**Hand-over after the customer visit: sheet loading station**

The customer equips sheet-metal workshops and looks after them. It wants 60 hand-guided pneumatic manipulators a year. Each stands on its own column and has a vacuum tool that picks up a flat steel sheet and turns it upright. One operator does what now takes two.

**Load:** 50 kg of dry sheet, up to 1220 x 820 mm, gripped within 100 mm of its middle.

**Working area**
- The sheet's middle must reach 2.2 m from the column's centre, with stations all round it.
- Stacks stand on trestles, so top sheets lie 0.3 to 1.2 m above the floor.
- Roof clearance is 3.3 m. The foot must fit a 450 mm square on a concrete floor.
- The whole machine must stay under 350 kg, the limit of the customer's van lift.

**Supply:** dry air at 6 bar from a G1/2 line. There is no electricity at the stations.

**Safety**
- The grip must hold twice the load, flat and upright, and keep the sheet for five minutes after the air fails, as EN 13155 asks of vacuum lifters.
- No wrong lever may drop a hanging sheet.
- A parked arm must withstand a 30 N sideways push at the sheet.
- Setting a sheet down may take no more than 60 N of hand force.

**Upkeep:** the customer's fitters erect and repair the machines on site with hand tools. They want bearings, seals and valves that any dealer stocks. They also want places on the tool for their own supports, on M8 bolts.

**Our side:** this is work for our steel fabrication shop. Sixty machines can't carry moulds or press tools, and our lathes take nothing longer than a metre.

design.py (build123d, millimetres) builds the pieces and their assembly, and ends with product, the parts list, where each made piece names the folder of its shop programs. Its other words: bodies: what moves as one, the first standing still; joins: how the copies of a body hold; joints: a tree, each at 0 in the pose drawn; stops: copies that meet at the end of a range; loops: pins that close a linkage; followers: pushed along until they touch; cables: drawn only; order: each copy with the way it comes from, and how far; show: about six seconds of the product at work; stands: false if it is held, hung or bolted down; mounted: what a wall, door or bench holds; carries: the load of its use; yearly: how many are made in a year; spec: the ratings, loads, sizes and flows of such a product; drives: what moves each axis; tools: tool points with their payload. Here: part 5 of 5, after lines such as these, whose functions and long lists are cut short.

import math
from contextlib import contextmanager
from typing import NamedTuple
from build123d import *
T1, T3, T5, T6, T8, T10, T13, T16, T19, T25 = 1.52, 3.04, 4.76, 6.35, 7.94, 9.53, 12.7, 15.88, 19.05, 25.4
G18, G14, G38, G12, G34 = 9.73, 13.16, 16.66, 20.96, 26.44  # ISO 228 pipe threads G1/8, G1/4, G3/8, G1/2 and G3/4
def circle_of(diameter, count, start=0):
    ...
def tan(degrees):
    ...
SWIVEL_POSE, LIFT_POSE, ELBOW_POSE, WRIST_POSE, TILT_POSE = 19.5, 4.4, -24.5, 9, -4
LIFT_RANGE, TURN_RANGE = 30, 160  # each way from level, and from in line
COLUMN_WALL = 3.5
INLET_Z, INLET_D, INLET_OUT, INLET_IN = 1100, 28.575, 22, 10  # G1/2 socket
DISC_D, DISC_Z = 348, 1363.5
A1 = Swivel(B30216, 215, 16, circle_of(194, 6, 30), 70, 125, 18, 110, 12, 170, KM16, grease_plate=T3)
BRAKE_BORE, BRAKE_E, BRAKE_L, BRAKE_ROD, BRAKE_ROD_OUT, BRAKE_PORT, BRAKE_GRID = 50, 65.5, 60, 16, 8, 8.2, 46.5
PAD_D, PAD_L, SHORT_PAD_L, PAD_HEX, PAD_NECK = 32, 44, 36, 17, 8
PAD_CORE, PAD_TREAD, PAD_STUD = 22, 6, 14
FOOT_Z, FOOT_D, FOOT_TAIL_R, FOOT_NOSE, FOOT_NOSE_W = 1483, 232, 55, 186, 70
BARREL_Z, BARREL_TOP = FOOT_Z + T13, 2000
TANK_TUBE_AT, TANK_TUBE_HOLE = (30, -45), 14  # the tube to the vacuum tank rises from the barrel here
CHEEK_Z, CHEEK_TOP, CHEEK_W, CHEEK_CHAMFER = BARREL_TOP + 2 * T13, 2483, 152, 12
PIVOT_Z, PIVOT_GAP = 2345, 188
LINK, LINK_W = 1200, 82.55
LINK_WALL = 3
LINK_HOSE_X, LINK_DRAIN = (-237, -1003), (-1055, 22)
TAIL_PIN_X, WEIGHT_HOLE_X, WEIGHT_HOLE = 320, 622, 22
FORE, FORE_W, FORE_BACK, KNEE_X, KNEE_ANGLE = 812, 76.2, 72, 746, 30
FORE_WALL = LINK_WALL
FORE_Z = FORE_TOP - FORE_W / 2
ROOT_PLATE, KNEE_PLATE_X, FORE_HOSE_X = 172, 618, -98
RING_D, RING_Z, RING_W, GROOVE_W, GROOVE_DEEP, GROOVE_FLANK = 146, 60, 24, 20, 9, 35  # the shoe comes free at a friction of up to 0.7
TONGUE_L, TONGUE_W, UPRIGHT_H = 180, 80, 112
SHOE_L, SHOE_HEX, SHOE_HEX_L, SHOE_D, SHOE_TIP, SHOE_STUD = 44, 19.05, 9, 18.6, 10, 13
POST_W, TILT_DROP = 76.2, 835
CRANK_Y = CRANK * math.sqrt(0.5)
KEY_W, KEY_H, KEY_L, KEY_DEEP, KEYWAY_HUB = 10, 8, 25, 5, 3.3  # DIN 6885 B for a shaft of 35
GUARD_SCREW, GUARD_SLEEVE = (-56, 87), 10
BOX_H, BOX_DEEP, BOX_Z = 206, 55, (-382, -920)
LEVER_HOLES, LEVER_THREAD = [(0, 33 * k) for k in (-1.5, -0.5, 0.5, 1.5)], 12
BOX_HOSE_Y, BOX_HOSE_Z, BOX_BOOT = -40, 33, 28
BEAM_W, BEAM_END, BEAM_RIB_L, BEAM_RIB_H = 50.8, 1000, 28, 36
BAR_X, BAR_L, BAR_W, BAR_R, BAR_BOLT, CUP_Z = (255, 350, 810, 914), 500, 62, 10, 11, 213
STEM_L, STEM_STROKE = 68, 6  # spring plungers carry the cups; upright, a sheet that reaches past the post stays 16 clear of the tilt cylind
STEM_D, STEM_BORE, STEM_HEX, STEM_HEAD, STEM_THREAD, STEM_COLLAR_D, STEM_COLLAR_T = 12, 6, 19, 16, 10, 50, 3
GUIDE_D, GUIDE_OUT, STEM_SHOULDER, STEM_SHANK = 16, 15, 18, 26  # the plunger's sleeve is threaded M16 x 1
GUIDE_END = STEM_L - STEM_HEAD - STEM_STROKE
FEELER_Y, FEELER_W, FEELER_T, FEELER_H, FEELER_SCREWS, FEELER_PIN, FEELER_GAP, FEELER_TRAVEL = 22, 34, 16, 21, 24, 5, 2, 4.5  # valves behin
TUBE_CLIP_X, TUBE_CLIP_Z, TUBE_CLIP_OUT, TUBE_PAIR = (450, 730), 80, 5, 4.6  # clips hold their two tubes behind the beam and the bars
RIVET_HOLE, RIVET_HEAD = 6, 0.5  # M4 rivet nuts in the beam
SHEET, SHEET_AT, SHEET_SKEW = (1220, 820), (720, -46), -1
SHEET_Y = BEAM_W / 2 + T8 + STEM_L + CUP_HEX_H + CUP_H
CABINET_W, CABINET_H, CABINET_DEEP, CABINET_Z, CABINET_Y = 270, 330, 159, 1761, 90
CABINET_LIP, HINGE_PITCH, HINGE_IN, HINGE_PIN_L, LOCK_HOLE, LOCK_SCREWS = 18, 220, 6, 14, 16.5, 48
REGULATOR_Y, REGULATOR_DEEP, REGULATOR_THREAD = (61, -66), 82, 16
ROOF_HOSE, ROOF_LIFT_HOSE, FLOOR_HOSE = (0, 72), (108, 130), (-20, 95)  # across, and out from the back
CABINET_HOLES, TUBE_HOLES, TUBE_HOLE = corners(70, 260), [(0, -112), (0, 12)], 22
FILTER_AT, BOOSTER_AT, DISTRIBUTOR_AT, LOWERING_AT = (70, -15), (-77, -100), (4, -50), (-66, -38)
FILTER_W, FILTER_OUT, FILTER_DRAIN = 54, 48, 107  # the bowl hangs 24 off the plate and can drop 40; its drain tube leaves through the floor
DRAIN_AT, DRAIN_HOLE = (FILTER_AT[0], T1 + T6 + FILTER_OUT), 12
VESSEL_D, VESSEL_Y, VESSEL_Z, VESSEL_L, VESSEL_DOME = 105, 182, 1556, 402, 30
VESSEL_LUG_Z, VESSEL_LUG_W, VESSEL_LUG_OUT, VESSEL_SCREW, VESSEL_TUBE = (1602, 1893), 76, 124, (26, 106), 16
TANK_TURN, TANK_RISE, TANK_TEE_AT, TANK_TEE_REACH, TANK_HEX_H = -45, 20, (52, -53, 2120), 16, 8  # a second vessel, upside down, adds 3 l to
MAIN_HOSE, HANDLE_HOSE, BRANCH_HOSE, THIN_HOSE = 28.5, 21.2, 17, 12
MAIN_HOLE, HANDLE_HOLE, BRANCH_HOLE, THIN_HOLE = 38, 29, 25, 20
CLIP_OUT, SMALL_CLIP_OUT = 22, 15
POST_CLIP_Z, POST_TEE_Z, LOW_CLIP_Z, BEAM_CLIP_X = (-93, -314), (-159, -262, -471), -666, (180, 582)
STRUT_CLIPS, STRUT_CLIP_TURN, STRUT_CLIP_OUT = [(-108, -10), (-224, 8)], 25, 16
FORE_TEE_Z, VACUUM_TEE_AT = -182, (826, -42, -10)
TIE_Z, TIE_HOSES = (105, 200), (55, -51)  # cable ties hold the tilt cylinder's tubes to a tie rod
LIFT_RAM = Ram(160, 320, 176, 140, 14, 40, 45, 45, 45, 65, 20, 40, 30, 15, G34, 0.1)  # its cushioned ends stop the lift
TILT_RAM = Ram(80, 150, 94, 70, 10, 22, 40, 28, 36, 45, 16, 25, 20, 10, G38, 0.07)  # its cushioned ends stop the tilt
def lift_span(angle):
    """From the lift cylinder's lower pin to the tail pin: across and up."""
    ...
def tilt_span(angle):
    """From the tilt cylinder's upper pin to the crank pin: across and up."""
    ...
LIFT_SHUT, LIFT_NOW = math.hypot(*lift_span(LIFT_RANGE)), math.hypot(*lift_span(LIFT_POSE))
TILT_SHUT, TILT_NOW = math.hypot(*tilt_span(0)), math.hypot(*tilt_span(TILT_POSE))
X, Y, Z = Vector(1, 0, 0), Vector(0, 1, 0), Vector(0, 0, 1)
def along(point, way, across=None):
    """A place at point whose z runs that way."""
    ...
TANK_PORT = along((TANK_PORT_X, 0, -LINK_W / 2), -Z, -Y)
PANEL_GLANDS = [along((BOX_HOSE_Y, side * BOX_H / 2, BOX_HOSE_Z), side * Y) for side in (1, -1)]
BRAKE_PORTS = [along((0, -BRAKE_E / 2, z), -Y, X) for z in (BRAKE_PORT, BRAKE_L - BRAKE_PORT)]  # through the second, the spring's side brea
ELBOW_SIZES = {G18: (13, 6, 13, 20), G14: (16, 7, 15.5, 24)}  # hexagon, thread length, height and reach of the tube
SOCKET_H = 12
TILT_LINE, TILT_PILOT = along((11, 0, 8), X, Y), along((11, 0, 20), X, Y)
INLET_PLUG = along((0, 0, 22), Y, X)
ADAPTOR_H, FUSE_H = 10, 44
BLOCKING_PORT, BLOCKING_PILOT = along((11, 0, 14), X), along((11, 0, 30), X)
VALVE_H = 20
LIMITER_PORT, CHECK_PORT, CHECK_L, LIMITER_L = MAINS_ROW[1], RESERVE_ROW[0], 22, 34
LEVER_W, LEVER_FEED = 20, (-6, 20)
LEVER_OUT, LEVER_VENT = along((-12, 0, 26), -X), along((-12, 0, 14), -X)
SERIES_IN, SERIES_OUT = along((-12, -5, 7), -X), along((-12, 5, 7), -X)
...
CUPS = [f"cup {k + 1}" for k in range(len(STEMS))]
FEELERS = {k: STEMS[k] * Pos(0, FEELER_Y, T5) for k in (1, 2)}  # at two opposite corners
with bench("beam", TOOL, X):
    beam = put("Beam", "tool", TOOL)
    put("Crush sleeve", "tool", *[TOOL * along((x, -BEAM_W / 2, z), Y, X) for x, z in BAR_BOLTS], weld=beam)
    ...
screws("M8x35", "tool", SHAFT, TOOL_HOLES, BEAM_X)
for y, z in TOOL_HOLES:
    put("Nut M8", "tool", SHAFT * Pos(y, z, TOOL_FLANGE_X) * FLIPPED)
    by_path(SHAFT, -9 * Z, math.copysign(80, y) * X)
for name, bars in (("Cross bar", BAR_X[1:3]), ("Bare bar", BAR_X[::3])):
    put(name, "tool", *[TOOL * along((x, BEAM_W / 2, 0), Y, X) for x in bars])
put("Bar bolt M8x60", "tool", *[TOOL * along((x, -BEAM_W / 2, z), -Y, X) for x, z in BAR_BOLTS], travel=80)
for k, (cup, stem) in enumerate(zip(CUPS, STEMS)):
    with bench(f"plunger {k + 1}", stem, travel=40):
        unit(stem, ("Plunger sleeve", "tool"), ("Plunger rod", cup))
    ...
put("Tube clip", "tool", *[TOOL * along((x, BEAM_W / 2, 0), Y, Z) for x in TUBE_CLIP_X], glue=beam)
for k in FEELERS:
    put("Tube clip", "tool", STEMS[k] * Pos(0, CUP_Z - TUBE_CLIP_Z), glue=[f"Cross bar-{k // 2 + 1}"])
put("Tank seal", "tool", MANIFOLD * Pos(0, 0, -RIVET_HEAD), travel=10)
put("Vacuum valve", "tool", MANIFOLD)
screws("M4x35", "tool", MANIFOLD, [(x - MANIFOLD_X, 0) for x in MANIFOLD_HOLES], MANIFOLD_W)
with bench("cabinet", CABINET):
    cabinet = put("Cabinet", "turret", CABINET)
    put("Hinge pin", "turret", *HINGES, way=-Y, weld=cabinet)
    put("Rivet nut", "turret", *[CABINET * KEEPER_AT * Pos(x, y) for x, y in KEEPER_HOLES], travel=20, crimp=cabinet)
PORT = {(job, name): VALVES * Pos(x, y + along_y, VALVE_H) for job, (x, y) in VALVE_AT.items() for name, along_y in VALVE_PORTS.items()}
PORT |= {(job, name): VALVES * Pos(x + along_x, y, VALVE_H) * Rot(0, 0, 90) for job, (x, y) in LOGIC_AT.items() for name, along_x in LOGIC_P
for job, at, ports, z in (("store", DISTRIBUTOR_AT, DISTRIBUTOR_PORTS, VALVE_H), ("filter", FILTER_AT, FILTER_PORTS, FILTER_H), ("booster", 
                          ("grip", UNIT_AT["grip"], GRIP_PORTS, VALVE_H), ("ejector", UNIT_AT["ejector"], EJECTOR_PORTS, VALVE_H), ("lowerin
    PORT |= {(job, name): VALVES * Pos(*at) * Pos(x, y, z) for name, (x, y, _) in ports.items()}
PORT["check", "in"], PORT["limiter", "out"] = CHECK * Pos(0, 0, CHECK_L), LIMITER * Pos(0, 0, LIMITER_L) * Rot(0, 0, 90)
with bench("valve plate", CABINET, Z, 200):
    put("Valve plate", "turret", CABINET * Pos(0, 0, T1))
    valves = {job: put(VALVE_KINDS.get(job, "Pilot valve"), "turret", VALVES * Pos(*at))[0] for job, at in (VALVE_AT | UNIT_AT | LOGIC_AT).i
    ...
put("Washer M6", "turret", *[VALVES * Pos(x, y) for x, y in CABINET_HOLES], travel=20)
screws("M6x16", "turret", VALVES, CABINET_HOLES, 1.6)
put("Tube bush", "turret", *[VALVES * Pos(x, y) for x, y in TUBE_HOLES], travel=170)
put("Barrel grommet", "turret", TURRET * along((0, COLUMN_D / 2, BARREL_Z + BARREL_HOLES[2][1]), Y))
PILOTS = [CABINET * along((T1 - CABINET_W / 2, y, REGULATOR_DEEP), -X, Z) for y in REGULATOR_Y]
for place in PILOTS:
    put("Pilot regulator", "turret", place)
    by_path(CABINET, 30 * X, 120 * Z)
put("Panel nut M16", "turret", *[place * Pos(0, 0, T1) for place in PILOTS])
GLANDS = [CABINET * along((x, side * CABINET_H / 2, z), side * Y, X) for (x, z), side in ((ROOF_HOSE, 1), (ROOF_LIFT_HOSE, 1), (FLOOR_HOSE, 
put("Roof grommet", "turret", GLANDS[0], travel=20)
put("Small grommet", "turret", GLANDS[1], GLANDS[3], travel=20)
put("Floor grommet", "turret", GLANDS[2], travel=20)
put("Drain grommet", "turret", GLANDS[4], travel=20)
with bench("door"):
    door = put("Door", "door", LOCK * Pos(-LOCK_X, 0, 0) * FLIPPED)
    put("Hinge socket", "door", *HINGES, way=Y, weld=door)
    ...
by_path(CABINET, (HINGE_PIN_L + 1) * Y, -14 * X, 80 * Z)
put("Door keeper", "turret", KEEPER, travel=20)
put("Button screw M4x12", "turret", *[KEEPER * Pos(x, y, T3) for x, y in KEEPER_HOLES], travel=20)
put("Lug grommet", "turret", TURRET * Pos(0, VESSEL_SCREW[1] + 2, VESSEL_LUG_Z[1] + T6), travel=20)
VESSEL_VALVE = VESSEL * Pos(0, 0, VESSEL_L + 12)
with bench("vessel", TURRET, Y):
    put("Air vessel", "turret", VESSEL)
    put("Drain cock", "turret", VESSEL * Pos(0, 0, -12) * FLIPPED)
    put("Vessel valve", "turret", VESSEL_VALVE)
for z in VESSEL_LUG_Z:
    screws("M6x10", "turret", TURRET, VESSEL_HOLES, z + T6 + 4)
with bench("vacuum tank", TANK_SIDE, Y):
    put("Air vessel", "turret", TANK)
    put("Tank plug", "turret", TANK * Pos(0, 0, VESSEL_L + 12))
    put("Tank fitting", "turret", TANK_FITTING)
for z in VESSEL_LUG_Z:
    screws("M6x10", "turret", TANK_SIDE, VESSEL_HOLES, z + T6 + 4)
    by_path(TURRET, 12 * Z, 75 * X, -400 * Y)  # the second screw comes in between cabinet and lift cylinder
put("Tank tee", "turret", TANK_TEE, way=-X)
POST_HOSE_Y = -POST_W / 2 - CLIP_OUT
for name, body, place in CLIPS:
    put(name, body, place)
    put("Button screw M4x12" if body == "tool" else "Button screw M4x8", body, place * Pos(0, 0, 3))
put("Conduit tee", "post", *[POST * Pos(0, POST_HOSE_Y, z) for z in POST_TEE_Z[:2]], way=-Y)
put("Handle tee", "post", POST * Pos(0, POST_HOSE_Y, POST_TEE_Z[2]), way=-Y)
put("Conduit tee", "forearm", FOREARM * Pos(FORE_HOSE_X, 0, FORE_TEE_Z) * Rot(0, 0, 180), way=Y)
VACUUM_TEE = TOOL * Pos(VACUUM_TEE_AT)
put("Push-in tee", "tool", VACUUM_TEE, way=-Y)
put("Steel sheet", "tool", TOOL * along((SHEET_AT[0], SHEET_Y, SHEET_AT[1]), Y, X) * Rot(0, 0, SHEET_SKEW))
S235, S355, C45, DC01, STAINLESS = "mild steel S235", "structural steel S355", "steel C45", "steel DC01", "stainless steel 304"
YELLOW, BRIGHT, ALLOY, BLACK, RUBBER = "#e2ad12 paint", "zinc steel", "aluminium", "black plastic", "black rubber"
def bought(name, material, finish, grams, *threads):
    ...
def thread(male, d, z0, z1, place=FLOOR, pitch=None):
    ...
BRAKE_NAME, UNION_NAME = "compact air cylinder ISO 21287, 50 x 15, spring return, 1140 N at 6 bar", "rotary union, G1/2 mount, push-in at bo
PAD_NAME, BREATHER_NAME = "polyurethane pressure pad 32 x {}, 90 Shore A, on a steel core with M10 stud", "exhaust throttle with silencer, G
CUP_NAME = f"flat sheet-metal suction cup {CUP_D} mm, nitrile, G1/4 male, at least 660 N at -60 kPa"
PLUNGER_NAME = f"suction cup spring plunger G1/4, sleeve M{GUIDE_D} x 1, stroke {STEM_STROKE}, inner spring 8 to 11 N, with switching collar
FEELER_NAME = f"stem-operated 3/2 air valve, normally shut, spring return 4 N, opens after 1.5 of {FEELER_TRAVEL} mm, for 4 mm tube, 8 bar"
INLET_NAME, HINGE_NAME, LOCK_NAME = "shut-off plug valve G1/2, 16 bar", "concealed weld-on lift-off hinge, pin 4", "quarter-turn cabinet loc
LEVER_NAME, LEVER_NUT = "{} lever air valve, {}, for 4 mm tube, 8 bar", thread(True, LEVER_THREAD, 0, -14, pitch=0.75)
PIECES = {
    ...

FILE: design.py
    "Push-in fitting": bought("push-in fitting G1/2 for 10 mm tube", "brass CW617N", "nickel", 40, thread(True, G12, 0, -10)),
    "Push-in tee": bought(f"push-in tee for {THIN_HOSE} mm tube", "PBT-GF30", BLACK, 30),
    "Push-in Y": bought("plug-in Y connector for 4 mm tube", "PBT-GF30", BLACK, 3),
    "Port plug": bought("push-in plug 6 mm", "PA6", BLACK, 0.8),
    "Inlet valve": bought(INLET_NAME, "brass CW617N", "nickel", 160, thread(True, G12, 0, -12), thread(False, G12, 44, 32)),
    "Inlet lever": bought(INLET_NAME, "brass CW617N", "nickel", 50),
    "Rotary union rotor": bought(UNION_NAME, STAINLESS, "steel", 90, thread(True, G12, 0, -12)),
    "Rotary union body": bought(UNION_NAME, "aluminium 6061-T6", ALLOY, 140),
    "Port adaptor": bought("reducing adaptor G3/4 to G3/8", "brass CW617N", "nickel", 90, thread(True, G34, 0, -12), thread(False, G38, ADAPTOR_H, ADAPTOR_H - 10)),
    "Air fuse": bought("hose-burst air fuse G3/8, shuts at 650 l/min", "aluminium 6061-T6", ALLOY, 60, thread(True, G38, 0, -8), thread(False, G38, FUSE_H, FUSE_H - 10)),
    "Blocking valve": bought("pilot-operated 2/2 blocking valve G3/8 for 12 mm tube, shut under 3 bar at its 4 mm pilot, 10 bar", "brass CW617N", "nickel", 130, thread(True, G38, 0, -8)),
    "Breather nipple": bought(BREATHER_NAME, "aluminium 6061-T6", "black paint", 50, thread(True, G34, 0, -12)),
    "Breather": bought(BREATHER_NAME, "aluminium A380", "grey paint", 190),
    "Air vessel": bought("air vessel 3 l, 11 bar, with feet, G1/2 and G1/4", S235, YELLOW, 2300, thread(False, G12, VESSEL_L + 12, VESSEL_L - 2), thread(False, G14, -12, 0)),
    "Drain cock": bought("drain cock G1/4", "brass CW617N", "dark grey paint", 30, thread(True, G14, 0, -8)),
    "Vessel valve": bought("vessel valve G1/2 with 8 bar relief and service cock", "brass CW617N", "#26384d paint", 260, thread(True, G12, 0, -10)),
    "Distributor": bought("air distributor block, two galleries of five ports G1/4, with push-in fittings", "aluminium 6061-T6", ALLOY, 210, *[thread(False, G14, 0, -10, Pos(x, y, VALVE_H)) for x, y in (CHECK_PORT, LIMITER_PORT)]),
    "Check valve": bought("check valve G1/4 for 10 mm tube", "brass CW617N", "nickel", 40, thread(True, G14, 0, -7)),
    "Load limiter": bought("tamper-proof preset regulator G1/4, 3.5 bar, for 4 mm tube", "zinc", "nickel", 60, thread(True, G14, 0, -7)),
    "Pilot valve": bought("air-piloted 3/2 valve, spring return, normally open or shut, with manual override, for 4 mm tube, 0 to 8 bar", "aluminium 6061-T6", ALLOY, 85),
    "Pressure valve": bought("pressure-operated 3/2 sequence valve, set between 1 and 8 bar, normally open or shut, for 4 mm tube", "aluminium 6061-T6", ALLOY, 100),
    "Grip valve": bought("double-piloted bistable 5/2 valve with silencer, for 6 and 4 mm tube, 8 bar", "aluminium 6061-T6", ALLOY, 90),
    "Shuttle valve": bought("shuttle (OR) valve for 4 mm tube, 8 bar", "PBT-GF30", BLACK, 28),
    "Two-pressure valve": bought("two-pressure (AND) valve for 4 mm tube, 8 bar", "PBT-GF30", BLACK, 28),
    "Lowering valve": bought("air-piloted 2/2 valve for 12 mm tube, normally open, shut over 2 bar at its pilot, with bypass throttle and gauge port, 8 bar", "aluminium 6061-T6", ALLOY, 140),
    "Silencer": bought("plug-in silencer, 4 mm stem", "HDPE", "white plastic", 1),
    "Whistle": bought("air whistle, 90 dB at 5 l/min, 4 mm stem", "brass CW617N", "brass", 14),
    "Filter regulator": bought("filter regulator with gauge, stand-off bracket and piped drain cock, 5 micron, 0.5 to 8 bar", "aluminium A380", "grey paint", 520),
    "Precision regulator": bought("pilot-operated precision regulator, 0.1 to 8 bar, 1500 l/min", "aluminium A380", "grey paint", 560),
    "Pilot regulator": bought("panel-mount precision pilot regulator, 0.1 to 8 bar", "aluminium A380", "dark grey paint", 140, thread(True, REGULATOR_THREAD, 0, 10, pitch=1)),
    "Panel nut M16": bought("panel nut M16 x 1", "brass C360", "brass", 6, thread(False, REGULATOR_THREAD, 0, 5, pitch=1)),
    "Lever valve": bought(LEVER_NAME.format("3/2", "spring return, 6 mm through supply, piped vent"), "zinc", "dark grey paint", 45, LEVER_NUT),
    "Series valve": bought(LEVER_NAME.format("3/2", "spring return"), "zinc", "dark grey paint", 30, LEVER_NUT),
    "Tilt valve": bought(LEVER_NAME.format("5/3", "sprung to its vented centre, 6 mm through supply"), "zinc", "dark grey paint", 50, LEVER_NUT),
    "Brake valve": bought(LEVER_NAME.format("3/2", "detented on and off, 6 mm through supply"), "zinc", "dark grey paint", 45, LEVER_NUT),
    "Panel nut M12": bought("panel nut M12 x 0.75", "brass C360", "nickel", 3, thread(False, LEVER_THREAD, 0, 4, pitch=0.75)),
    "Ejector": bought("air-saving vacuum ejector with silencer and check valve, -90 kPa, 60 l/min, switching itself on at -80 and off at -85 kPa, for 6 mm tube", "aluminium 6061-T6", ALLOY, 110),
    "Vacuum valve": bought("double-piloted bistable 3/2 vacuum valve on a manifold, with filter, check valve, pneumatic vacuum switch set at -70 kPa, and gauge", "aluminium 6061-T6", ALLOY, 150),
    "Tank elbow": bought("push-in elbow G1/8 for 6 mm tube", "brass CW617N", "nickel", 18, thread(True, G18, 0, -6)),
    "Tank plug": bought("screw plug G1/2 with collar and seal", "steel", BRIGHT, 41, thread(True, G12, 0, -10)),
    "Tank fitting": bought("push-in fitting G1/4 for 6 mm tube", "brass CW617N", "nickel", 20, thread(True, G14, 0, -7)),
    "Tank tee": bought("push-in tee for 6 mm tube", "PBT-GF30", BLACK, 9),
    "Tilt plate": bought("engraved self-adhesive plate 45 x 32 x 1: tilt only dry sheet gripped within 100 mm of its middle, nobody beside or under it", "aluminium 6061-T6", ALLOY, 4),
    "Cup fitting": bought(CUP_NAME, "aluminium 6061-T6", ALLOY, 25, thread(True, G14, 0, 8.8)),
    "Suction cup": bought(CUP_NAME, "rubber NBR", RUBBER, 110),
    "Plunger sleeve": bought(PLUNGER_NAME, "brass C360", "nickel", 45, thread(True, GUIDE_D, -GUIDE_OUT, GUIDE_END, pitch=1)),
    "Plunger rod": bought(PLUNGER_NAME, STAINLESS, "steel", 120, thread(True, G14, -STEM_SHOULDER, -STEM_SHANK), thread(False, G14, STEM_L, STEM_L - STEM_THREAD)),
    "Plunger nut": bought(f"lock nut M{GUIDE_D} x 1", "steel", BRIGHT, 9, thread(False, GUIDE_D, 0, 5, pitch=1)),
    "Feeler valve": bought(FEELER_NAME, "PBT-GF30", BLACK, 20),
    "Feeler pin": bought(FEELER_NAME, STAINLESS, "steel", 5),
    "Tube clip": bought("self-adhesive clip for two 4 mm tubes", "PA6", BLACK, 1),
    "Pad core": bought(PAD_NAME.format(PAD_L), "steel", BRIGHT, 110, thread(True, 10, 0, -PAD_STUD)),
    "Brake pad": bought(PAD_NAME.format(PAD_L), "TPU", "#cdbfa5 plastic", 21),
    "Short pad core": bought(PAD_NAME.format(SHORT_PAD_L), "steel", BRIGHT, 88, thread(True, 10, 0, -PAD_STUD)),
    "Short brake pad": bought(PAD_NAME.format(SHORT_PAD_L), "TPU", "#cdbfa5 plastic", 17),
    "Key": bought(f"parallel key DIN 6885 B {KEY_W} x {KEY_H} x {KEY_L}", C45, "steel", 16),
    "Circlip 20": {**bought("external circlip DIN 471, 20 x 1.2", "spring steel", "blackened steel", 1.3), "flexible": True},
    "Circlip 16": {**bought("external circlip DIN 471, 16 x 1", "spring steel", "blackened steel", 0.7), "flexible": True},
    "Guard sleeve": bought(f"spacer sleeve 10 x 5.3 x {GUARD_SLEEVE}", "steel", BRIGHT, 4.4),
    "Standoff": bought(f"hexagon standoff M4 x {BOX_DEEP}, male and female", "brass C360", "nickel", 19, thread(True, 4, 0, -4), thread(False, 4, BOX_DEEP, BOX_DEEP - 10)),
    "Link grommet": bought(f"rubber grommet for a {MAIN_HOLE} hole in a {LINK_WALL} wall", "rubber EPDM", RUBBER, 6),
    "Roof grommet": bought(f"rubber grommet for a {MAIN_HOLE} hole in sheet", "rubber EPDM", RUBBER, 5),
    "Box grommet": bought(f"sleeved rubber grommet for a {HANDLE_HOLE} hole in a 3 wall", "rubber EPDM", RUBBER, 11),
    "Blind grommet": bought(f"blind rubber grommet for a {HANDLE_HOLE} hole in a 3 wall", "rubber EPDM", RUBBER, 7),
    "Floor grommet": bought(f"rubber grommet for a {BRANCH_HOLE} hole in sheet", "rubber EPDM", RUBBER, 3),
    "Drain grommet": bought(f"rubber grommet for a {DRAIN_HOLE} hole in sheet", "rubber EPDM", RUBBER, 1),
    "Edge trim": bought(f"rubber edge trim for a {FORE_WALL} wall, cut to length", "rubber EPDM", RUBBER, 6),
    "Small grommet": bought(f"rubber grommet for a {THIN_HOLE} hole in sheet", "rubber EPDM", RUBBER, 2),
    "Barrel grommet": bought(f"rubber grommet for a {TUBE_HOLE} hole in a {COLUMN_WALL} wall", "rubber EPDM", RUBBER, 2),
    "Lug grommet": bought(f"rubber grommet for a {VESSEL_TUBE} hole in a {T6} wall", "rubber EPDM", RUBBER, 2),
    "Tank grommet": bought(f"rubber grommet for a {TANK_TUBE_HOLE} hole in a {T13} wall", "rubber EPDM", RUBBER, 3),
    "Tube bush": bought(f"long rubber grommet for a {TUBE_HOLE} hole", "rubber EPDM", RUBBER, 4),
    "Conduit clip": bought(f"conduit clip {MAIN_HOSE} mm with lid", "PA6", BLACK, 9),
    "Small clip": bought(f"conduit clip {BRANCH_HOSE} mm with lid", "PA6", BLACK, 5),
    "Strut clip": bought(f"conduit clip {HANDLE_HOSE} mm with lid", "PA6", BLACK, 7),
    "Conduit tee": bought(f"hinged conduit tee {MAIN_HOSE}-{BRANCH_HOSE}-{MAIN_HOSE}", "PA6", BLACK, 12),
    "Handle tee": bought(f"hinged conduit tee {MAIN_HOSE}-{HANDLE_HOSE}-{MAIN_HOSE}", "PA6", BLACK, 13),
    "Hinge pin": bought(HINGE_NAME, S235, YELLOW, 26),
    "Hinge socket": bought(HINGE_NAME, S235, YELLOW, 10),
    "Lock housing": bought(LOCK_NAME, "zinc", "chrome", 60, *[thread(False, 4, 0, 5, Pos(0, side * LOCK_SCREWS / 2)) for side in (-1, 1)]),
    "Lock handle": bought(LOCK_NAME, "zinc", "chrome", 30, thread(False, 4, -LOCK_REACH - 1.8, 8.2 - LOCK_REACH)),
    "Lock cam": bought("cam 33 for a quarter-turn lock", "steel", BRIGHT, 10),
    "Steel sheet": {**bought(f"hot-rolled steel sheet {SHEET[0]} x {SHEET[1]} x 3, the load", S235, "#57534f paint", 23900), "prop": True},
}


def hose(d, *runs, finish=RUBBER):
    """runs: (body, frame, points). Between its ends it passes each point midway between the directions from the last point and to the next."""
    spots = [(body, Vector(point(frame, at))) for body, frame, points in runs for at in points]
    ways = [(spots[min(k + 1, len(spots) - 1)][1] - at).normalized() + (at - spots[max(k - 1, 0)][1]).normalized() if 0 < k < len(spots) - 1 else spots[k + (k == 0)][1] - spots[k - (k > 0)][1] for k, (_, at) in enumerate(spots)]
    return {"d": d, "finish": finish, "through": [[body, [round(v, 2) for v in at], [round(v, 4) for v in way.normalized()]] for (body, at), way in zip(spots, ways)]}


def upright(*heights):
    return [(0, 0, z) for z in heights]


def elbow_mouth(size):
    """Out of a push-in elbow."""
    _, _, height, reach = ELBOW_SIZES[size]
    return [(reach - 8, 0, height), (reach + 6, 0, height)]


def plugged(body, place, leaving=True):
    """The end of a tube in the socket that stands at place."""
    return body, place, upright(4, SOCKET_H + 4)[:: 1 if leaving else -1]


def patch(d, start, end, rise=None):
    """A tube inside the cabinet that arches from one socket to another."""
    a, b = [Vector(point(VALVES.inverse() * place, (0, 0, SOCKET_H))) for place in (start, end)]
    top = max(a.Z, b.Z) + (rise or min(0.4 * (b - a).length + 6, 40))
    return hose(d, plugged("turret", start), ("turret", VALVES, [((a.X + b.X) / 2, (a.Y + b.Y) / 2, top)]), plugged("turret", end, False), finish=TUBE)


def detour(d, start, end, *points):
    """A tube inside the cabinet that is led round what stands between its sockets."""
    return hose(d, plugged("turret", start), ("turret", VALVES, points), plugged("turret", end, False), finish=TUBE)


def box_tubes(k, *runs):
    """runs: a lever, its port, and the end of the box that the tube goes to. The supply comes in at the top and links the valves."""
    (x, z), rows, panel = LEVER_FEED, [y for _, y in LEVER_HOLES][1 - k:], PANELS[k]
    mouths = [(BOX_HOSE_Y + dx, BOX_HOSE_Z + dz) for dx, dz in circle_of(10, len(runs), 90)]
    signals = [hose(4, plugged("post", LEVER_PLACES[k][lever] * port), ("post", panel, [(mx, 76 * end, mz), (mx, BOX_H / 2 * end, mz)]), finish=TUBE) for (lever, port, end), (mx, mz) in zip(runs, mouths)]
    feeds = [[(x, rows[-1] + 4, T3 + z), (x, rows[-1] + 13, T3 + z), (-22, 72, 28), (BOX_HOSE_Y, 86, BOX_HOSE_Z), (BOX_HOSE_Y, BOX_H / 2, BOX_HOSE_Z)], *[[(x, low + 4, T3 + z), (x, high - 4, T3 + z)] for low, high in zip(rows, rows[1:])]]
    if not k:
        feeds.append([(x, rows[0] - 4, T3 + z), (x, rows[0] - 22, T3 + z + 2), (-22, -66, 30), (BOX_HOSE_Y, -86, BOX_HOSE_Z), (BOX_HOSE_Y, -BOX_H / 2, BOX_HOSE_Z)])
    return signals + [hose(6, ("post", panel, feed), finish=TUBE) for feed in feeds]


def brake_tubes(name, body, frame, *start):
    return [hose(4, (body, frame, start), (body, BRAKES[name] * port, elbow_mouth(G18)[::-1])) for port in BRAKE_PORTS]


def tilt_tube(k, start, ties, end):
    """One of the tubes that lie along the tilt cylinder, through these ties."""
    dx, dy = circle_of(5, 3)[k]
    return hose(4, start, ("tilt barrel", TILT_CYLINDER, [(TIE_HOSES[0] + dx, TIE_HOSES[1] + dy, z) for z in ties]), plugged("tilt barrel", end, False))

def bar_run(k, side):
    """From a feeler's socket along the back of its bar, towards the beam."""
    return [plugged("tool", FEELERS[k] * FEELER_PORTS[side > 0]), ("tool", STEMS[k], [(side * TUBE_PAIR / 2, CUP_Z - TUBE_CLIP_Z + y, TUBE_CLIP_OUT) for y in (-12, 12)])]


def beam_run(side):
    return "tool", TOOL, [(x + dx, BEAM_W / 2 + TUBE_CLIP_OUT, side * TUBE_PAIR / 2) for x in TUBE_CLIP_X for dx in (-10, 10)]


def through_bush(x, *depths):
    """The tubes to the air vessel and to the vacuum tank lie side by side in the cabinet's upper bush."""
    return "turret", CABINET * Pos(*TUBE_HOLES[1]), [(x, 0, z) for z in depths]


def backwards(*runs):
    return [(body, frame, points[::-1]) for body, frame, points in runs[::-1]]


TUBE = "#2d6fc0 plastic"
LOOM = dict(zip(("handle", "suction", "grip lever", "grip", "free", "vacuum", "contact", "brake", "release"), [GLANDS[0] * along((x, y, -7), -Z) for x, y in circle_of(17, 9, 30)]))  # where the tubes leave the main conduit
SLEEVE = GLANDS[3] * along((0, 0, -7), -Z)  # it guards the blocking valve's pilot tube
REGULATORS = [[place * along((x, 0, -40), -Z) for x in (-8, 8)] for place in PILOTS]  # loaded and empty: inlet, outlet
SLEEVE_END, TILT_SPLIT = [(100, -18, 58), (78, -4, 78)], ("post", POST, [(-164, -18, -337), (-172, -12, -343)])
BEAM_HOSE_Y = -BEAM_W / 2 - RIVET_HEAD - SMALL_CLIP_OUT
WRIST_HOSE_END = (-162, -54, 8)

# Supply: one rail, dry shop air at 6 bar and 700 l/min at the G1/2 inlet valve; nothing is electric.
#   Inlet valve, rotary union, a 10 mm tube through the hollow spindle, filter regulator, distributor. Its first gallery feeds all that bleeds air: the lift's regulators
#     and the ejector. The second, behind the check valve and backed by the air vessel, feeds only the handle and the grip valve.
#   Vacuum: the ejector keeps the upper link, the tank beside it and the beam, 12.2 l, between -80 and -85 kPa. The vacuum valve joins the cups (0.2 l) to the beam or vents them, so the tanks
#     are never dumped and a pick takes a moment. Its check valve keeps the beam's vacuum if the suction tube fails.
#   Grip: either grip lever turns the bistable grip valve from "free" to "grip", and the vacuum valve follows. "Grip" feeds the vacuum switch, which signals beyond -70 kPa.
#   Lift: the load valve passes that signal on unless release is held, and the selector then gives the precision regulator the loaded pilot pressure (3.2 bar for 50 kg)
#     instead of the empty one (2.2 bar). Both hang on the load limiter (3.5 bar, about 60 kg). A 12 mm tube leads through the lowering valve to blocking valve and air fuse,
#     which are screwed into the cylinder: its air has no other way out.
#   Ready: "free" or the vacuum signal, passed by the trip valve while the shop's air is over 4.5 bar. Only this or release opens the blocking valve; a lost signal locks the lift.
#   Release: two levers in series. They shut the lowering valve and select the empty pressure, so the sheet sinks on that valve's bypass throttle at up to 0.08 m/s.
#   Letting go takes three things at once: release; contact, from the two feelers in series, when 45 N on the handle press the cups 3.5 onto a sheet that is supported,
#     flat or leaning in a rack; and under 2.4 bar in the lift's line, read by the set-down valve. A hanging sheet of any weight keeps the plungers out, so it stays on
#     when the piston or the handle lands first. The cups come down to 240 above the floor, so stacks stand on trestles or a double pallet.
#   Low vacuum or lost air: ready drops, the lift locks, and the warning valve sounds the whistle. After lost air the priority valve silences it at 4.5 bar (54 s),
#     which leaves 4.5 l of free air for release and brakes. Upright, 50 kg slip at -22 kPa: from -78, at a leak of 1 l/min, the 12.4 l last 410 s.
#   Tilt: a hold-to-run 5/3 lever feeds one port elbow and pilots the other's check valve open; let go, it vents both, and the checks hold any angle.
#   Brakes: each has a detented lever and a 4 mm tube; the swivel's passes through the cabinet. The lower grip lever signals through the vent of the upper one.
#   The main conduit (bore 23) starts with two 6 mm tubes (handle, suction) and seven of 4 mm (grip lever, grip, free, vacuum, contact, release, swivel brake), 35% full; with
#     the other two brakes and the tilt it is 47% full at most. Inside a conduit or sleeve the tubes are drawn as that conduit
CABLES = [
    hose(MAIN_HOSE, ("turret", CABINET, [(0, CABINET_H / 2 - 15, ROOF_HOSE[1]), (0, CABINET_H / 2, ROOF_HOSE[1])]),
         ("turret", TURRET, [(-2, -162, 1950), (-25, -161, 1990), (-83, -160, 2005), (-158, -155, 1984), (-223, -140, 1934), (-263, -110, 1886), (-307, -70, 1866), (-357, -35, 1881), (-376, -10, 1935), (-325, 0, 2029)]),
         ("lower link", LOWER, [(LINK_HOSE_X[0] - 4, 0, -80), (LINK_HOSE_X[0], 0, -40), (LINK_HOSE_X[0] - 25, 0, 5), (LINK_HOSE_X[0] - 85, 0, 14), (-LINK / 2, 0, 0), (LINK_HOSE_X[1] + 85, 0, 14), (LINK_HOSE_X[1] + 25, 0, 5), (LINK_HOSE_X[1], 0, -40), (LINK_HOSE_X[1], 0, -80)]),
         ("elbow head", ELBOW, [(197, 0, -191), (161, 5, -314), (80, 15, -395), (-17, 30, -429), (-117, 50, -411), (-191, 55, -342)]),
         ("forearm", FOREARM, [(-92, 3, -247), (FORE_HOSE_X, 0, FORE_TEE_Z - 22), (FORE_HOSE_X, 0, -142), (FORE_HOSE_X, 0, -105), (FORE_HOSE_X - 25, 0, -64), (FORE_HOSE_X - 85, 0, -52), (-450, 0, FORE_Z), (-730, 0, FORE_Z - 8), (-790, 0, -54), (-850, 0, -56), (-909, 0, -106), (-978, 40, -174)]),
         ("post", POST, [(-220, 34, 39), (-234, -40, -10), (-195, -118, -23), (-125, -154, -17), (-62, -142, -27), (-12, -94, -44), *[(0, POST_HOSE_Y, z) for z in (POST_CLIP_Z[0] + 16, POST_CLIP_Z[0] - 10, *POST_TEE_Z[:2], POST_CLIP_Z[1], POST_TEE_Z[2], POST_TEE_Z[2] - 28)]])),
    hose(BRANCH_HOSE, ("forearm", FOREARM, [(FORE_HOSE_X + 12, 0, FORE_TEE_Z), (FORE_HOSE_X + 35, 0, FORE_TEE_Z), (-31, 10, -189), (29, 25, -238), (85, 45, -249), (142, 62, -219), (150, 70, -176), (130, 70, -142)])),
    *brake_tubes("elbow", "forearm", FOREARM, (130, 70, -142), (80, 66, -112)),
    hose(BRANCH_HOSE, ("post", POST, [(-12, POST_HOSE_Y, POST_TEE_Z[0]), (-35, POST_HOSE_Y, POST_TEE_Z[0]), (-83, -60, -175), (-144, -62, -189), (-200, -65, -172), (-225, -70, -110), (-205, -68, -40), WRIST_HOSE_END])),
    *brake_tubes("wrist", "post", POST, WRIST_HOSE_END),
    hose(BRANCH_HOSE, ("post", POST, [(-12, POST_HOSE_Y, POST_TEE_Z[1]), (-35, POST_HOSE_Y, POST_TEE_Z[1]), (-82, -50, -282), (-170, -15, -341)])),
    tilt_tube(0, TILT_SPLIT, TIE_Z[:1], TILT_FORKS[0][0]),
    tilt_tube(0, TILT_SPLIT, TIE_Z[1:], TILT_FORKS[1][1]),
    tilt_tube(1, plugged("tilt barrel", TILT_FORKS[0][1]), TIE_Z, TILT_PORTS[1] * TILT_PILOT),
    tilt_tube(2, plugged("tilt barrel", TILT_FORKS[1][0]), TIE_Z[::-1], TILT_PORTS[0] * TILT_PILOT),
    hose(HANDLE_HOSE, ("post", POST, [(-12, POST_HOSE_Y, POST_TEE_Z[2]), (-32, POST_HOSE_Y, POST_TEE_Z[2]), (-66, -41, -481)]), *[("post", clip, [(0, y, STRUT_CLIP_OUT) for y in (-9, 9)]) for clip in HANDLE_CLIPS],
         ("post", POST, [(-255, 46, -494), (-264, 94, -484), (-290, 116, -420), (-302, 88, -255), (-294, 30, -192), (-298, -26, -210)]), ("post", PANELS[0] * PANEL_GLANDS[0], upright(BOX_BOOT + 2, 0, -16))),
    hose(HANDLE_HOSE, ("post", PANELS[0] * PANEL_GLANDS[1], upright(-16, 0, BOX_BOOT + 2)), ("post", PANELS[1] * PANEL_GLANDS[0], upright(BOX_BOOT + 2, 0, -16))),
    hose(BRANCH_HOSE, ("post", POST, [(0, POST_HOSE_Y, POST_TEE_Z[2] - 28), (0, -55, -580), (0, -POST_W / 2 - SMALL_CLIP_OUT, LOW_CLIP_Z + 15), (0, -POST_W / 2 - SMALL_CLIP_OUT, LOW_CLIP_Z - 15), (-12, -62, -749), (-5, -78, -792), (26, -92, -801)]),
         ("tool", TOOL, [(60, -90, 31), (96, -75, 50), (122, -58, 46), (144, -44, 14), (BEAM_CLIP_X[0] - 9, BEAM_HOSE_Y, 0), (BEAM_CLIP_X[0] + 12, BEAM_HOSE_Y, 0), (248, -43, -28), (326, -43, -53), (380, -43, -42), (410, BEAM_HOSE_Y, -16)])),
    *[hose(tube, ("tool", TOOL, [(404, BEAM_HOSE_Y, -20)]), ("tool", MANIFOLD * port, upright(14, -4))) for port, tube in MANIFOLD_FEEDS],
    hose(THIN_HOSE, ("tool", MANIFOLD * VACUUM_PORTS[0], upright(-4, 14)), ("tool", TOOL, [(400, -40, 24), (366, -30, 69), (348, -10, 136)]), (CUPS[0], CUP_ELBOWS[0], elbow_mouth(G14)[::-1])),
    hose(THIN_HOSE, ("tool", MANIFOLD * VACUUM_PORTS[1], upright(-4, 12)), ("tool", TOOL, [(548, -40, -30), (540, -36, -95), (512, -25, -159), (444, -10, -195)]), (CUPS[1], CUP_ELBOWS[1], elbow_mouth(G14)[::-1])),
    hose(THIN_HOSE, ("tool", MANIFOLD * VACUUM_PORTS[2], upright(-4, 14)), ("tool", TOOL, [(BEAM_CLIP_X[1] - 12, BEAM_HOSE_Y, 0)])),
    hose(BRANCH_HOSE, ("tool", TOOL, [(BEAM_CLIP_X[1] - 16, BEAM_HOSE_Y, 0), (BEAM_CLIP_X[1] + 12, BEAM_HOSE_Y, 0), (707, -41, -13)]), ("tool", VACUUM_TEE, [(-TEE_REACH - 10, 0, 0)])),
    hose(THIN_HOSE, ("tool", VACUUM_TEE, [(-TEE_REACH - 16, 0, 0), (-8, 0, 0)])),
    hose(THIN_HOSE, (CUPS[2], CUP_ELBOWS[2], elbow_mouth(G14)), ("tool", TOOL, [(835, -12, 130), (834, -30, 70)]), ("tool", VACUUM_TEE, upright(TEE_REACH + 6, 8))),
    hose(THIN_HOSE, (CUPS[3], CUP_ELBOWS[3], elbow_mouth(G14)), ("tool", TOOL, [(838, -12, -140), (838, -30, -88)]), ("tool", VACUUM_TEE, upright(-TEE_REACH - 6, -8))),
    hose(4, ("tool", MANIFOLD * FEELER_FEED, upright(-4, 10)), ("tool", TOOL, [(445, -14, -44), (420, 30, -52), (385, 40, -90)]), plugged("tool", FEELERS[1] * FEELER_PORTS[0], False)),
    hose(4, *bar_run(1, 1), ("tool", TOOL, [(372, 39, -20)]), beam_run(1), ("tool", TOOL, [(786, 39, 22)]), *backwards(*bar_run(2, -1))),
    hose(4, *bar_run(2, 1), ("tool", TOOL, [(790, 39, 18)]), *backwards(beam_run(-1)), ("tool", TOOL, [(416, 31, -20), (406, 10, -35), (402, -20, -34), (404, BEAM_HOSE_Y, -20)])),
    hose(BRANCH_HOSE, ("turret", GLANDS[2], upright(-20, 0, 20)), ("turret", TURRET, [(-36, -180, 1534), (-100, -160, 1471), (-175, -130, 1451), (-200, -75, 1460)])),
    *brake_tubes("swivel", "turret", TURRET, (-200, -75, 1460)),
    patch(THIN_HOSE, PORT["booster", "out"], PORT["lowering", "in"], 50),
    hose(THIN_HOSE, plugged("turret", PORT["lowering", "out"]), ("turret", VALVES, [(-32, -22, 108), (40, 34, 138), (100, 100, 124)]), ("turret", GLANDS[1], upright(-15, 0, 30)),
         ("turret", TURRET, [(160, -205, 2060), (215, -190, 2110), (285, -166, 2075)]), ("lift barrel", BLOCKING * BLOCKING_PORT, upright(26, 4))),
    hose(THIN_HOSE, ("turret", GLANDS[3], upright(-15, 0, 30)), ("turret", TURRET, [(160, -185, 2052), (215, -170, 2098)]), ("lift barrel", LIFT_PORTS[1], SLEEVE_END)),
    hose(4, ("lift barrel", LIFT_PORTS[1], SLEEVE_END[1:]), plugged("lift barrel", BLOCKING * BLOCKING_PILOT, False)),
    hose(10, ("base", INLET_FITTING, upright(6, 24)), ("base", SERVICE, [(0, 22, INLET_Z - 36), (22, 36, INLET_Z - 130), (-10, 0, INLET_Z - 190), (-36, -26, INLET_Z - 110), (-10, -8, INLET_Z + 10)]), ("base", UNION, upright(104, 80, 50)), finish=TUBE),
    hose(10, ("turret", UNION, upright(4, -30, -150, -A1.end - 40)), ("turret", CABINET, [(0, -172, -88), (0, -124, -62), (*TUBE_HOLES[0], -24), (*TUBE_HOLES[0], 0), (*TUBE_HOLES[0], 30), (14, -96, 108), (40, -36, 142)]),
         plugged("turret", PORT["filter", "in"], False), finish=TUBE),
    hose(6, ("turret", VALVES * Pos(*FILTER_AT), [(0, 8 - FILTER_DRAIN, FILTER_OUT)]), ("turret", GLANDS[4], [*upright(-10, 10), (20, 0, 36), (60, 0, 52)])),  # the drain ends outside the brake disc
    detour(10, PORT["filter", "out"], PORT["store", "in"], (78, -30, 128), (44, -88, 100)),
    patch(10, PORT["store", "reserve"], PORT["check", "in"]),
    hose(10, plugged("turret", PORT["store", "vessel"]), ("turret", VALVES, [(-9, -70, 84), (-2, -36, 122), (2, 4, 88)]), through_bush(3, 38, 0, -24), ("turret", CABINET, [(*TUBE_HOLES[1], z) for z in (-90, -164, -178)]),
         ("turret", TURRET, [(0, 110, 1794), (0, VESSEL_SCREW[1] + 2, 1850), (0, VESSEL_SCREW[1] + 2, 1930), (0, 110, 1975)]), ("turret", VESSEL_VALVE, [(0, -58, 18), (0, -46, 18)]), finish=TUBE),
    patch(10, PORT["store", "lift"], PORT["booster", "in"], 48),
    patch(6, PORT["store", "handle"], LOOM["handle"]),
    detour(6, PORT["store", "grip"], PORT["grip", "in"], (14, 20, 80), (30, 62, 88), (14, 78, 60)),
    patch(6, PORT["store", "ejector"], PORT["ejector", "in"]),
    patch(6, PORT["ejector", "tool"], LOOM["suction"]),
    hose(6, plugged("turret", PORT["ejector", "tank"]), ("turret", VALVES, [(-16, 48, 78)]), through_bush(-5.1, 38, 0, -24),
         ("turret", TURRET, [(6, -44, 1810), *[(*TANK_TUBE_AT, z) for z in (BARREL_TOP - 30, BARREL_TOP, CHEEK_Z + 15)]]), ("turret", TANK_TEE, upright(-22, -8, 8, 22)), ("turret", TURRET, [(52, -53, 2200)]),  # drawn as one through its tee
         ("upper link", UPPER * TANK_PORT, [(50, 0, 38), *elbow_mouth(G18)[::-1]])),
    hose(6, ("turret", TANK_TEE, [(-8, 0, 0), (-TANK_TEE_REACH - 6, 0, 0)]), ("turret", TURRET, [(122, -50, 2120), (152, -14, 2117), (154, 42, 2105), (144, 90, 2080), (131, 121, 2045)]),
         plugged("turret", TANK_FITTING * Pos(0, 0, TANK_HEX_H), False)),
    *[patch(4, start, end) for start, end in (
        # grip and free
        (LOOM["grip lever"], PORT["grip", "set"]), (FORK["grip", "grip"][0], LOOM["grip"]), (FORK["grip", "free"][1], LOOM["free"]),
        # loaded or empty
        (LOOM["vacuum"], FORK["load", "off"][1]), (PORT["load", "out"], PORT["selector", "pilot"]),
        # ready, and the blocking valve
        (FORK["load", "off"][0], PORT["ready", "a"]), (FORK["grip", "free"][0], PORT["ready", "b"]), (PORT["ready", "out"], PORT["trip", "on"]), (PORT["filter", "gauge"], PORT["trip", "pilot"]),
        (FORK["trip", "out"][0], PORT["shuttle", "a"]), (PORT["shuttle", "out"], SLEEVE),
        # release and lowering
        (LOOM["release"], FORK["load", "pilot"][1]), (FORK["load", "pilot"][0], FORK["shuttle", "b"][1]), (FORK["shuttle", "b"][0], FORK["and", "a"][1]), (FORK["and", "a"][0], PORT["lowering", "pilot"]),
        # letting go
        (LOOM["contact"], PORT["and", "b"]), (PORT["and", "out"], PORT["set-down", "off"]), (PORT["lowering", "gauge"], PORT["set-down", "pilot"]), (PORT["set-down", "out"], PORT["grip", "reset"]),
        # whistle
        (FORK["grip", "grip"][1], PORT["priority", "on"]), (PORT["store", "priority"], PORT["priority", "pilot"]), (PORT["priority", "out"], PORT["warning", "off"]), (FORK["trip", "out"][1], PORT["warning", "pilot"]))],
    # pilot pressure of the lift
    detour(4, FORK["limiter", "out"][1], REGULATORS[0][0], (-12, -20, 112), (-44, 50, 80)),
    detour(4, FORK["limiter", "out"][0], REGULATORS[1][0], (-14, -76, 108), (-52, -66, 74)),
    detour(4, REGULATORS[0][1], PORT["selector", "on"], (-62, 80, 86), (-86, 108, 70)),
    detour(4, REGULATORS[1][1], PORT["selector", "off"], (-62, -44, 96), (-72, 66, 108), (-96, 92, 82), (-101, 86, 52)),
    detour(4, PORT["selector", "out"], PORT["booster", "pilot"], (-106, 96, 84), (-106, 64, 110), (-102, -80, 110), (-99, -118, 84)),
    hose(4, plugged("turret", LOOM["brake"]), ("turret", VALVES, [(-22, 80, 118), (-32, -40, 136), (-24, -120, 104)]), ("turret", GLANDS[2], upright(-20)), finish=TUBE),
    *box_tubes(0, (2, LEVER_OUT, 1), (1, LEVER_OUT, 1), (1, LEVER_VENT, 1), (0, SERIES_OUT, 1), (2, LEVER_VENT, -1)),
    hose(4, plugged("post", LEVER_PLACES[0][3] * LEVER_OUT), ("post", PANELS[0], [(-52, 20, 22), (-52, -28, 14)]), plugged("post", LEVER_PLACES[0][0] * SERIES_IN, False), finish=TUBE),
    *[hose(4, ("post", PANELS[0], [(BOX_HOSE_Y + dx, y, BOX_HOSE_Z + 5 + 8 * (y == 0)) for y in (90, 0, -90)]), finish=TUBE) for dx in (-4.2, 0, 4.2)],  # the brakes' tubes pass through the upper box
    *box_tubes(1, *[(lever, LEVER_OUT, 1) for lever in range(4)]),
]


def hinge(name, on, moves, place, axis=Z, **more):
    return {"name": name, "type": "hinge", "on": on, "moves": moves, "at": point(place), "axis": direction(place, axis), **more}


def slide(name, on, moves, place, low, high):
    return {"name": name, "type": "slide", "on": on, "moves": moves, "at": point(place), "axis": direction(place), "range": [round(low, 2), round(high, 2)]}


def loop(first, second, place, axis):
    return {"between": [first, second], "at": point(place), "axis": direction(place, axis)}


def about(reach, pose):
    return [-reach - pose, reach - pose]


BAR = 0.5  # N/mm2 at the cylinders, of a 6 bar supply
LIFT_TORQUE = BAR * math.pi / 4 * (LIFT_RAM.bore**2 - LIFT_RAM.rod**2) * TAIL_PIN_X / 1000
TILT_TORQUE = BAR * math.pi / 4 * (TILT_RAM.bore**2 - TILT_RAM.rod**2) * CRANK_Y / 1000
BRAKE_FORCE, BRAKE_SPRING = BAR * math.pi / 4 * BRAKE_BORE**2, 38
ROD_REACH = BRAKE_L + BRAKE_ROD_OUT
BRAKE_GAPS = {"swivel": FOOT_Z - ROD_REACH - PAD_L - DISC_Z - T5, "elbow": FORE_W / 2 - FORE_Z - ROD_REACH - SHORT_PAD_L,
              "wrist": TONGUE_L - ROD_REACH - SHOE_L - RING_D / 2 + (GROOVE_W - SHOE_TIP) / 2 / tan(GROOVE_FLANK)}
FLAT, PAYLOAD = -90 - TILT_POSE, 50

product = {
    "name": "Pneumatic vacuum handling manipulator",
    "yearly": 60,
    "pieces": PIECES,
    "bodies": BODIES,
    # MAG fillet welds; the spindles' flanges are welded through, the guard and the hinges TIG welded, the backing plate, the stop block, the stop peg and the crush sleeves plug welded.
    # Screws without a lock nut get medium threadlocker, and pipe threads get sealant.
    "joins": JOINS,

    "joints": [
        hinge("swivel", "base", "turret", Pos(0, 0, FOOT_Z)),
        hinge("lift", "turret", "upper link", UPPER, Y, range=about(LIFT_RANGE, LIFT_POSE), after={"tilt": FLAT}),  # no interlock: upright, the sheet meets the floor before the lowest end and could land on a foot; the creep valves against this are still to be worked out
        hinge("lower pivot", "turret", "lower link", LOWER, Y),
        hinge("head pivot", "lower link", "elbow head", ELBOW, Y),
        hinge("lift clevis", "turret", "lift barrel", LIFT_CYLINDER, Y),
        slide("lift stroke", "lift barrel", "lift rod", LIFT_CYLINDER, LIFT_SHUT - LIFT_NOW, math.hypot(*lift_span(-LIFT_RANGE)) - LIFT_NOW),
        hinge("elbow", "elbow head", "forearm", FOREARM, range=about(TURN_RANGE, ELBOW_POSE)),
        hinge("wrist", "forearm", "post", POST, range=about(TURN_RANGE, WRIST_POSE)),
        hinge("tilt", "post", "tool", TILT, X, range=[FLAT, -TILT_POSE]),
        hinge("tilt clevis", "post", "tilt barrel", TILT_CYLINDER, -X),
        slide("tilt stroke", "tilt barrel", "tilt rod", TILT_CYLINDER, TILT_SHUT - TILT_NOW, math.hypot(*tilt_span(-90)) - TILT_NOW),
        *[slide(f"{name} brake", on, f"{name} brake", BRAKES[name], 0, BRAKE_GAPS[name]) for name, on in (("swivel", "turret"), ("elbow", "forearm"), ("wrist", "post"))],
        *[slide(cup, "tool", cup, stem, -STEM_STROKE, 0) for cup, stem in zip(CUPS, STEMS)],
        *[slide(f"{CUPS[k]} feeler", "tool", f"{CUPS[k]} feeler", place, -FEELER_TRAVEL, 0) for k, place in FEELERS.items()],
        hinge("door", "turret", "door", HINGES[0], -Z, range=[0, 100], after={"lock": 90}, lifts_off=True),
        hinge("lock", "door", "lock", LOCK, range=[0, 90]),
        hinge("inlet", "base", "inlet lever", INLET_VALVE * INLET_PLUG, range=[0, 90]),
    ],
    "loops": [loop("upper link", "elbow head", ELBOW * Pos(0, 0, PIVOT_GAP), Y), loop("lift rod", "upper link", TAIL, Z), loop("tilt rod", "tool", CRANK_BALL, Z)],
    "stops": [
        *[{"joint": "lift", "at": at, "between": ["Lift piston rod-1", "Lift cylinder caps-1"]} for at in about(LIFT_RANGE, LIFT_POSE)],
        *[{"joint": "elbow", "at": at, "between": ["Stop wedge-1", buffer]} for at, buffer in zip(about(TURN_RANGE, ELBOW_POSE), elbow_buffers)],
        *[{"joint": "wrist", "at": at, "between": ["Stop peg-1", buffer]} for at, buffer in zip(about(TURN_RANGE, WRIST_POSE), wrist_buffers)],
        *[{"joint": "tilt", "at": at, "between": ["Tilt piston rod-1", "Tilt cylinder caps-1"]} for at in (-TILT_POSE, FLAT)],
        *[{"joint": cup, "at": at, "between": [f"Plunger rod-{k + 1}", f"Plunger sleeve-{k + 1}"]} for k, cup in enumerate(CUPS) for at in (-STEM_STROKE, 0)],
    ],
    "followers": [{"joint": f"{CUPS[k]} feeler", "between": [f"Feeler pin-{n + 1}", f"Plunger rod-{k + 1}"], "toward": 1} for n, k in enumerate(FEELERS)],
    "drives": [
        {"joint": "lift", "by": ["Lift cylinder caps-1", "Lift piston rod-1"], "rated": round(LIFT_TORQUE), "peak": round(1.2 * LIFT_TORQUE), "speed": 20, "brake": True},
        {"joint": "tilt", "by": ["Tilt cylinder caps-1", "Tilt piston rod-1"], "rated": round(TILT_TORQUE), "peak": round(1.2 * TILT_TORQUE), "speed": 25, "brake": True},
        *[{"joint": f"{name} brake", "by": [f"Brake cylinder-{k + 1}", f"Brake piston rod-{k + 1}"], "rated": round(BRAKE_FORCE - BRAKE_SPRING), "peak": round(1.2 * BRAKE_FORCE - BRAKE_SPRING), "speed": 50}
          for k, name in enumerate(BRAKES)],  # at 6 bar they hold about 120, 95 and 45 N m
    ],
    "tools": [{"on": "Beam-1", "at": point(TOOL, (sum(BAR_X[1:3]) / 2, SHEET_Y, 0)), "payload_kg": PAYLOAD}],
    "cables": CABLES,
    "order": GROUPS + STEPS[0],
    "show": [
        {"move": {"tilt": FLAT}, "seconds": 1.2},
        {"move": {"lift": -28, "wrist": -60}, "seconds": 1.4},
        {"move": {"lift": 15, "swivel": 45, "elbow": 60, "wrist": -120}, "seconds": 2},
        {"move": {"lift": 0, "swivel": 0, "elbow": 0, "wrist": 0, "tilt": 0}, "seconds": 2},
    ],
    "stands": False,
    "mounted": ["Base plate-1", *anchors],
    "carries": [{"on": ["Cross bar-1", "Cross bar-2"], "newtons": round(9.81 * PAYLOAD - 234)}],  # the rest of the rated load, beside the sheet's 234 N
    "spec": {
        "grams": 268000,
        "mates": [["Inlet valve-1", "G1/2"]],
        "flows": [
            {"of": "air", "bar": 6, "in": point(INLET_VALVE, (0, 0, 40)), "out": point(INLET_FITTING, (0, 0, 16)), "open": {"inlet": 0}, "shut": {"inlet": 90}, "bore": 7},
            {"of": "air", "bar": 6, "in": point(UNION, (0, 0, 62)), "out": point(UNION, (0, 0, -8)), "bore": 7},
        ],
    },
}
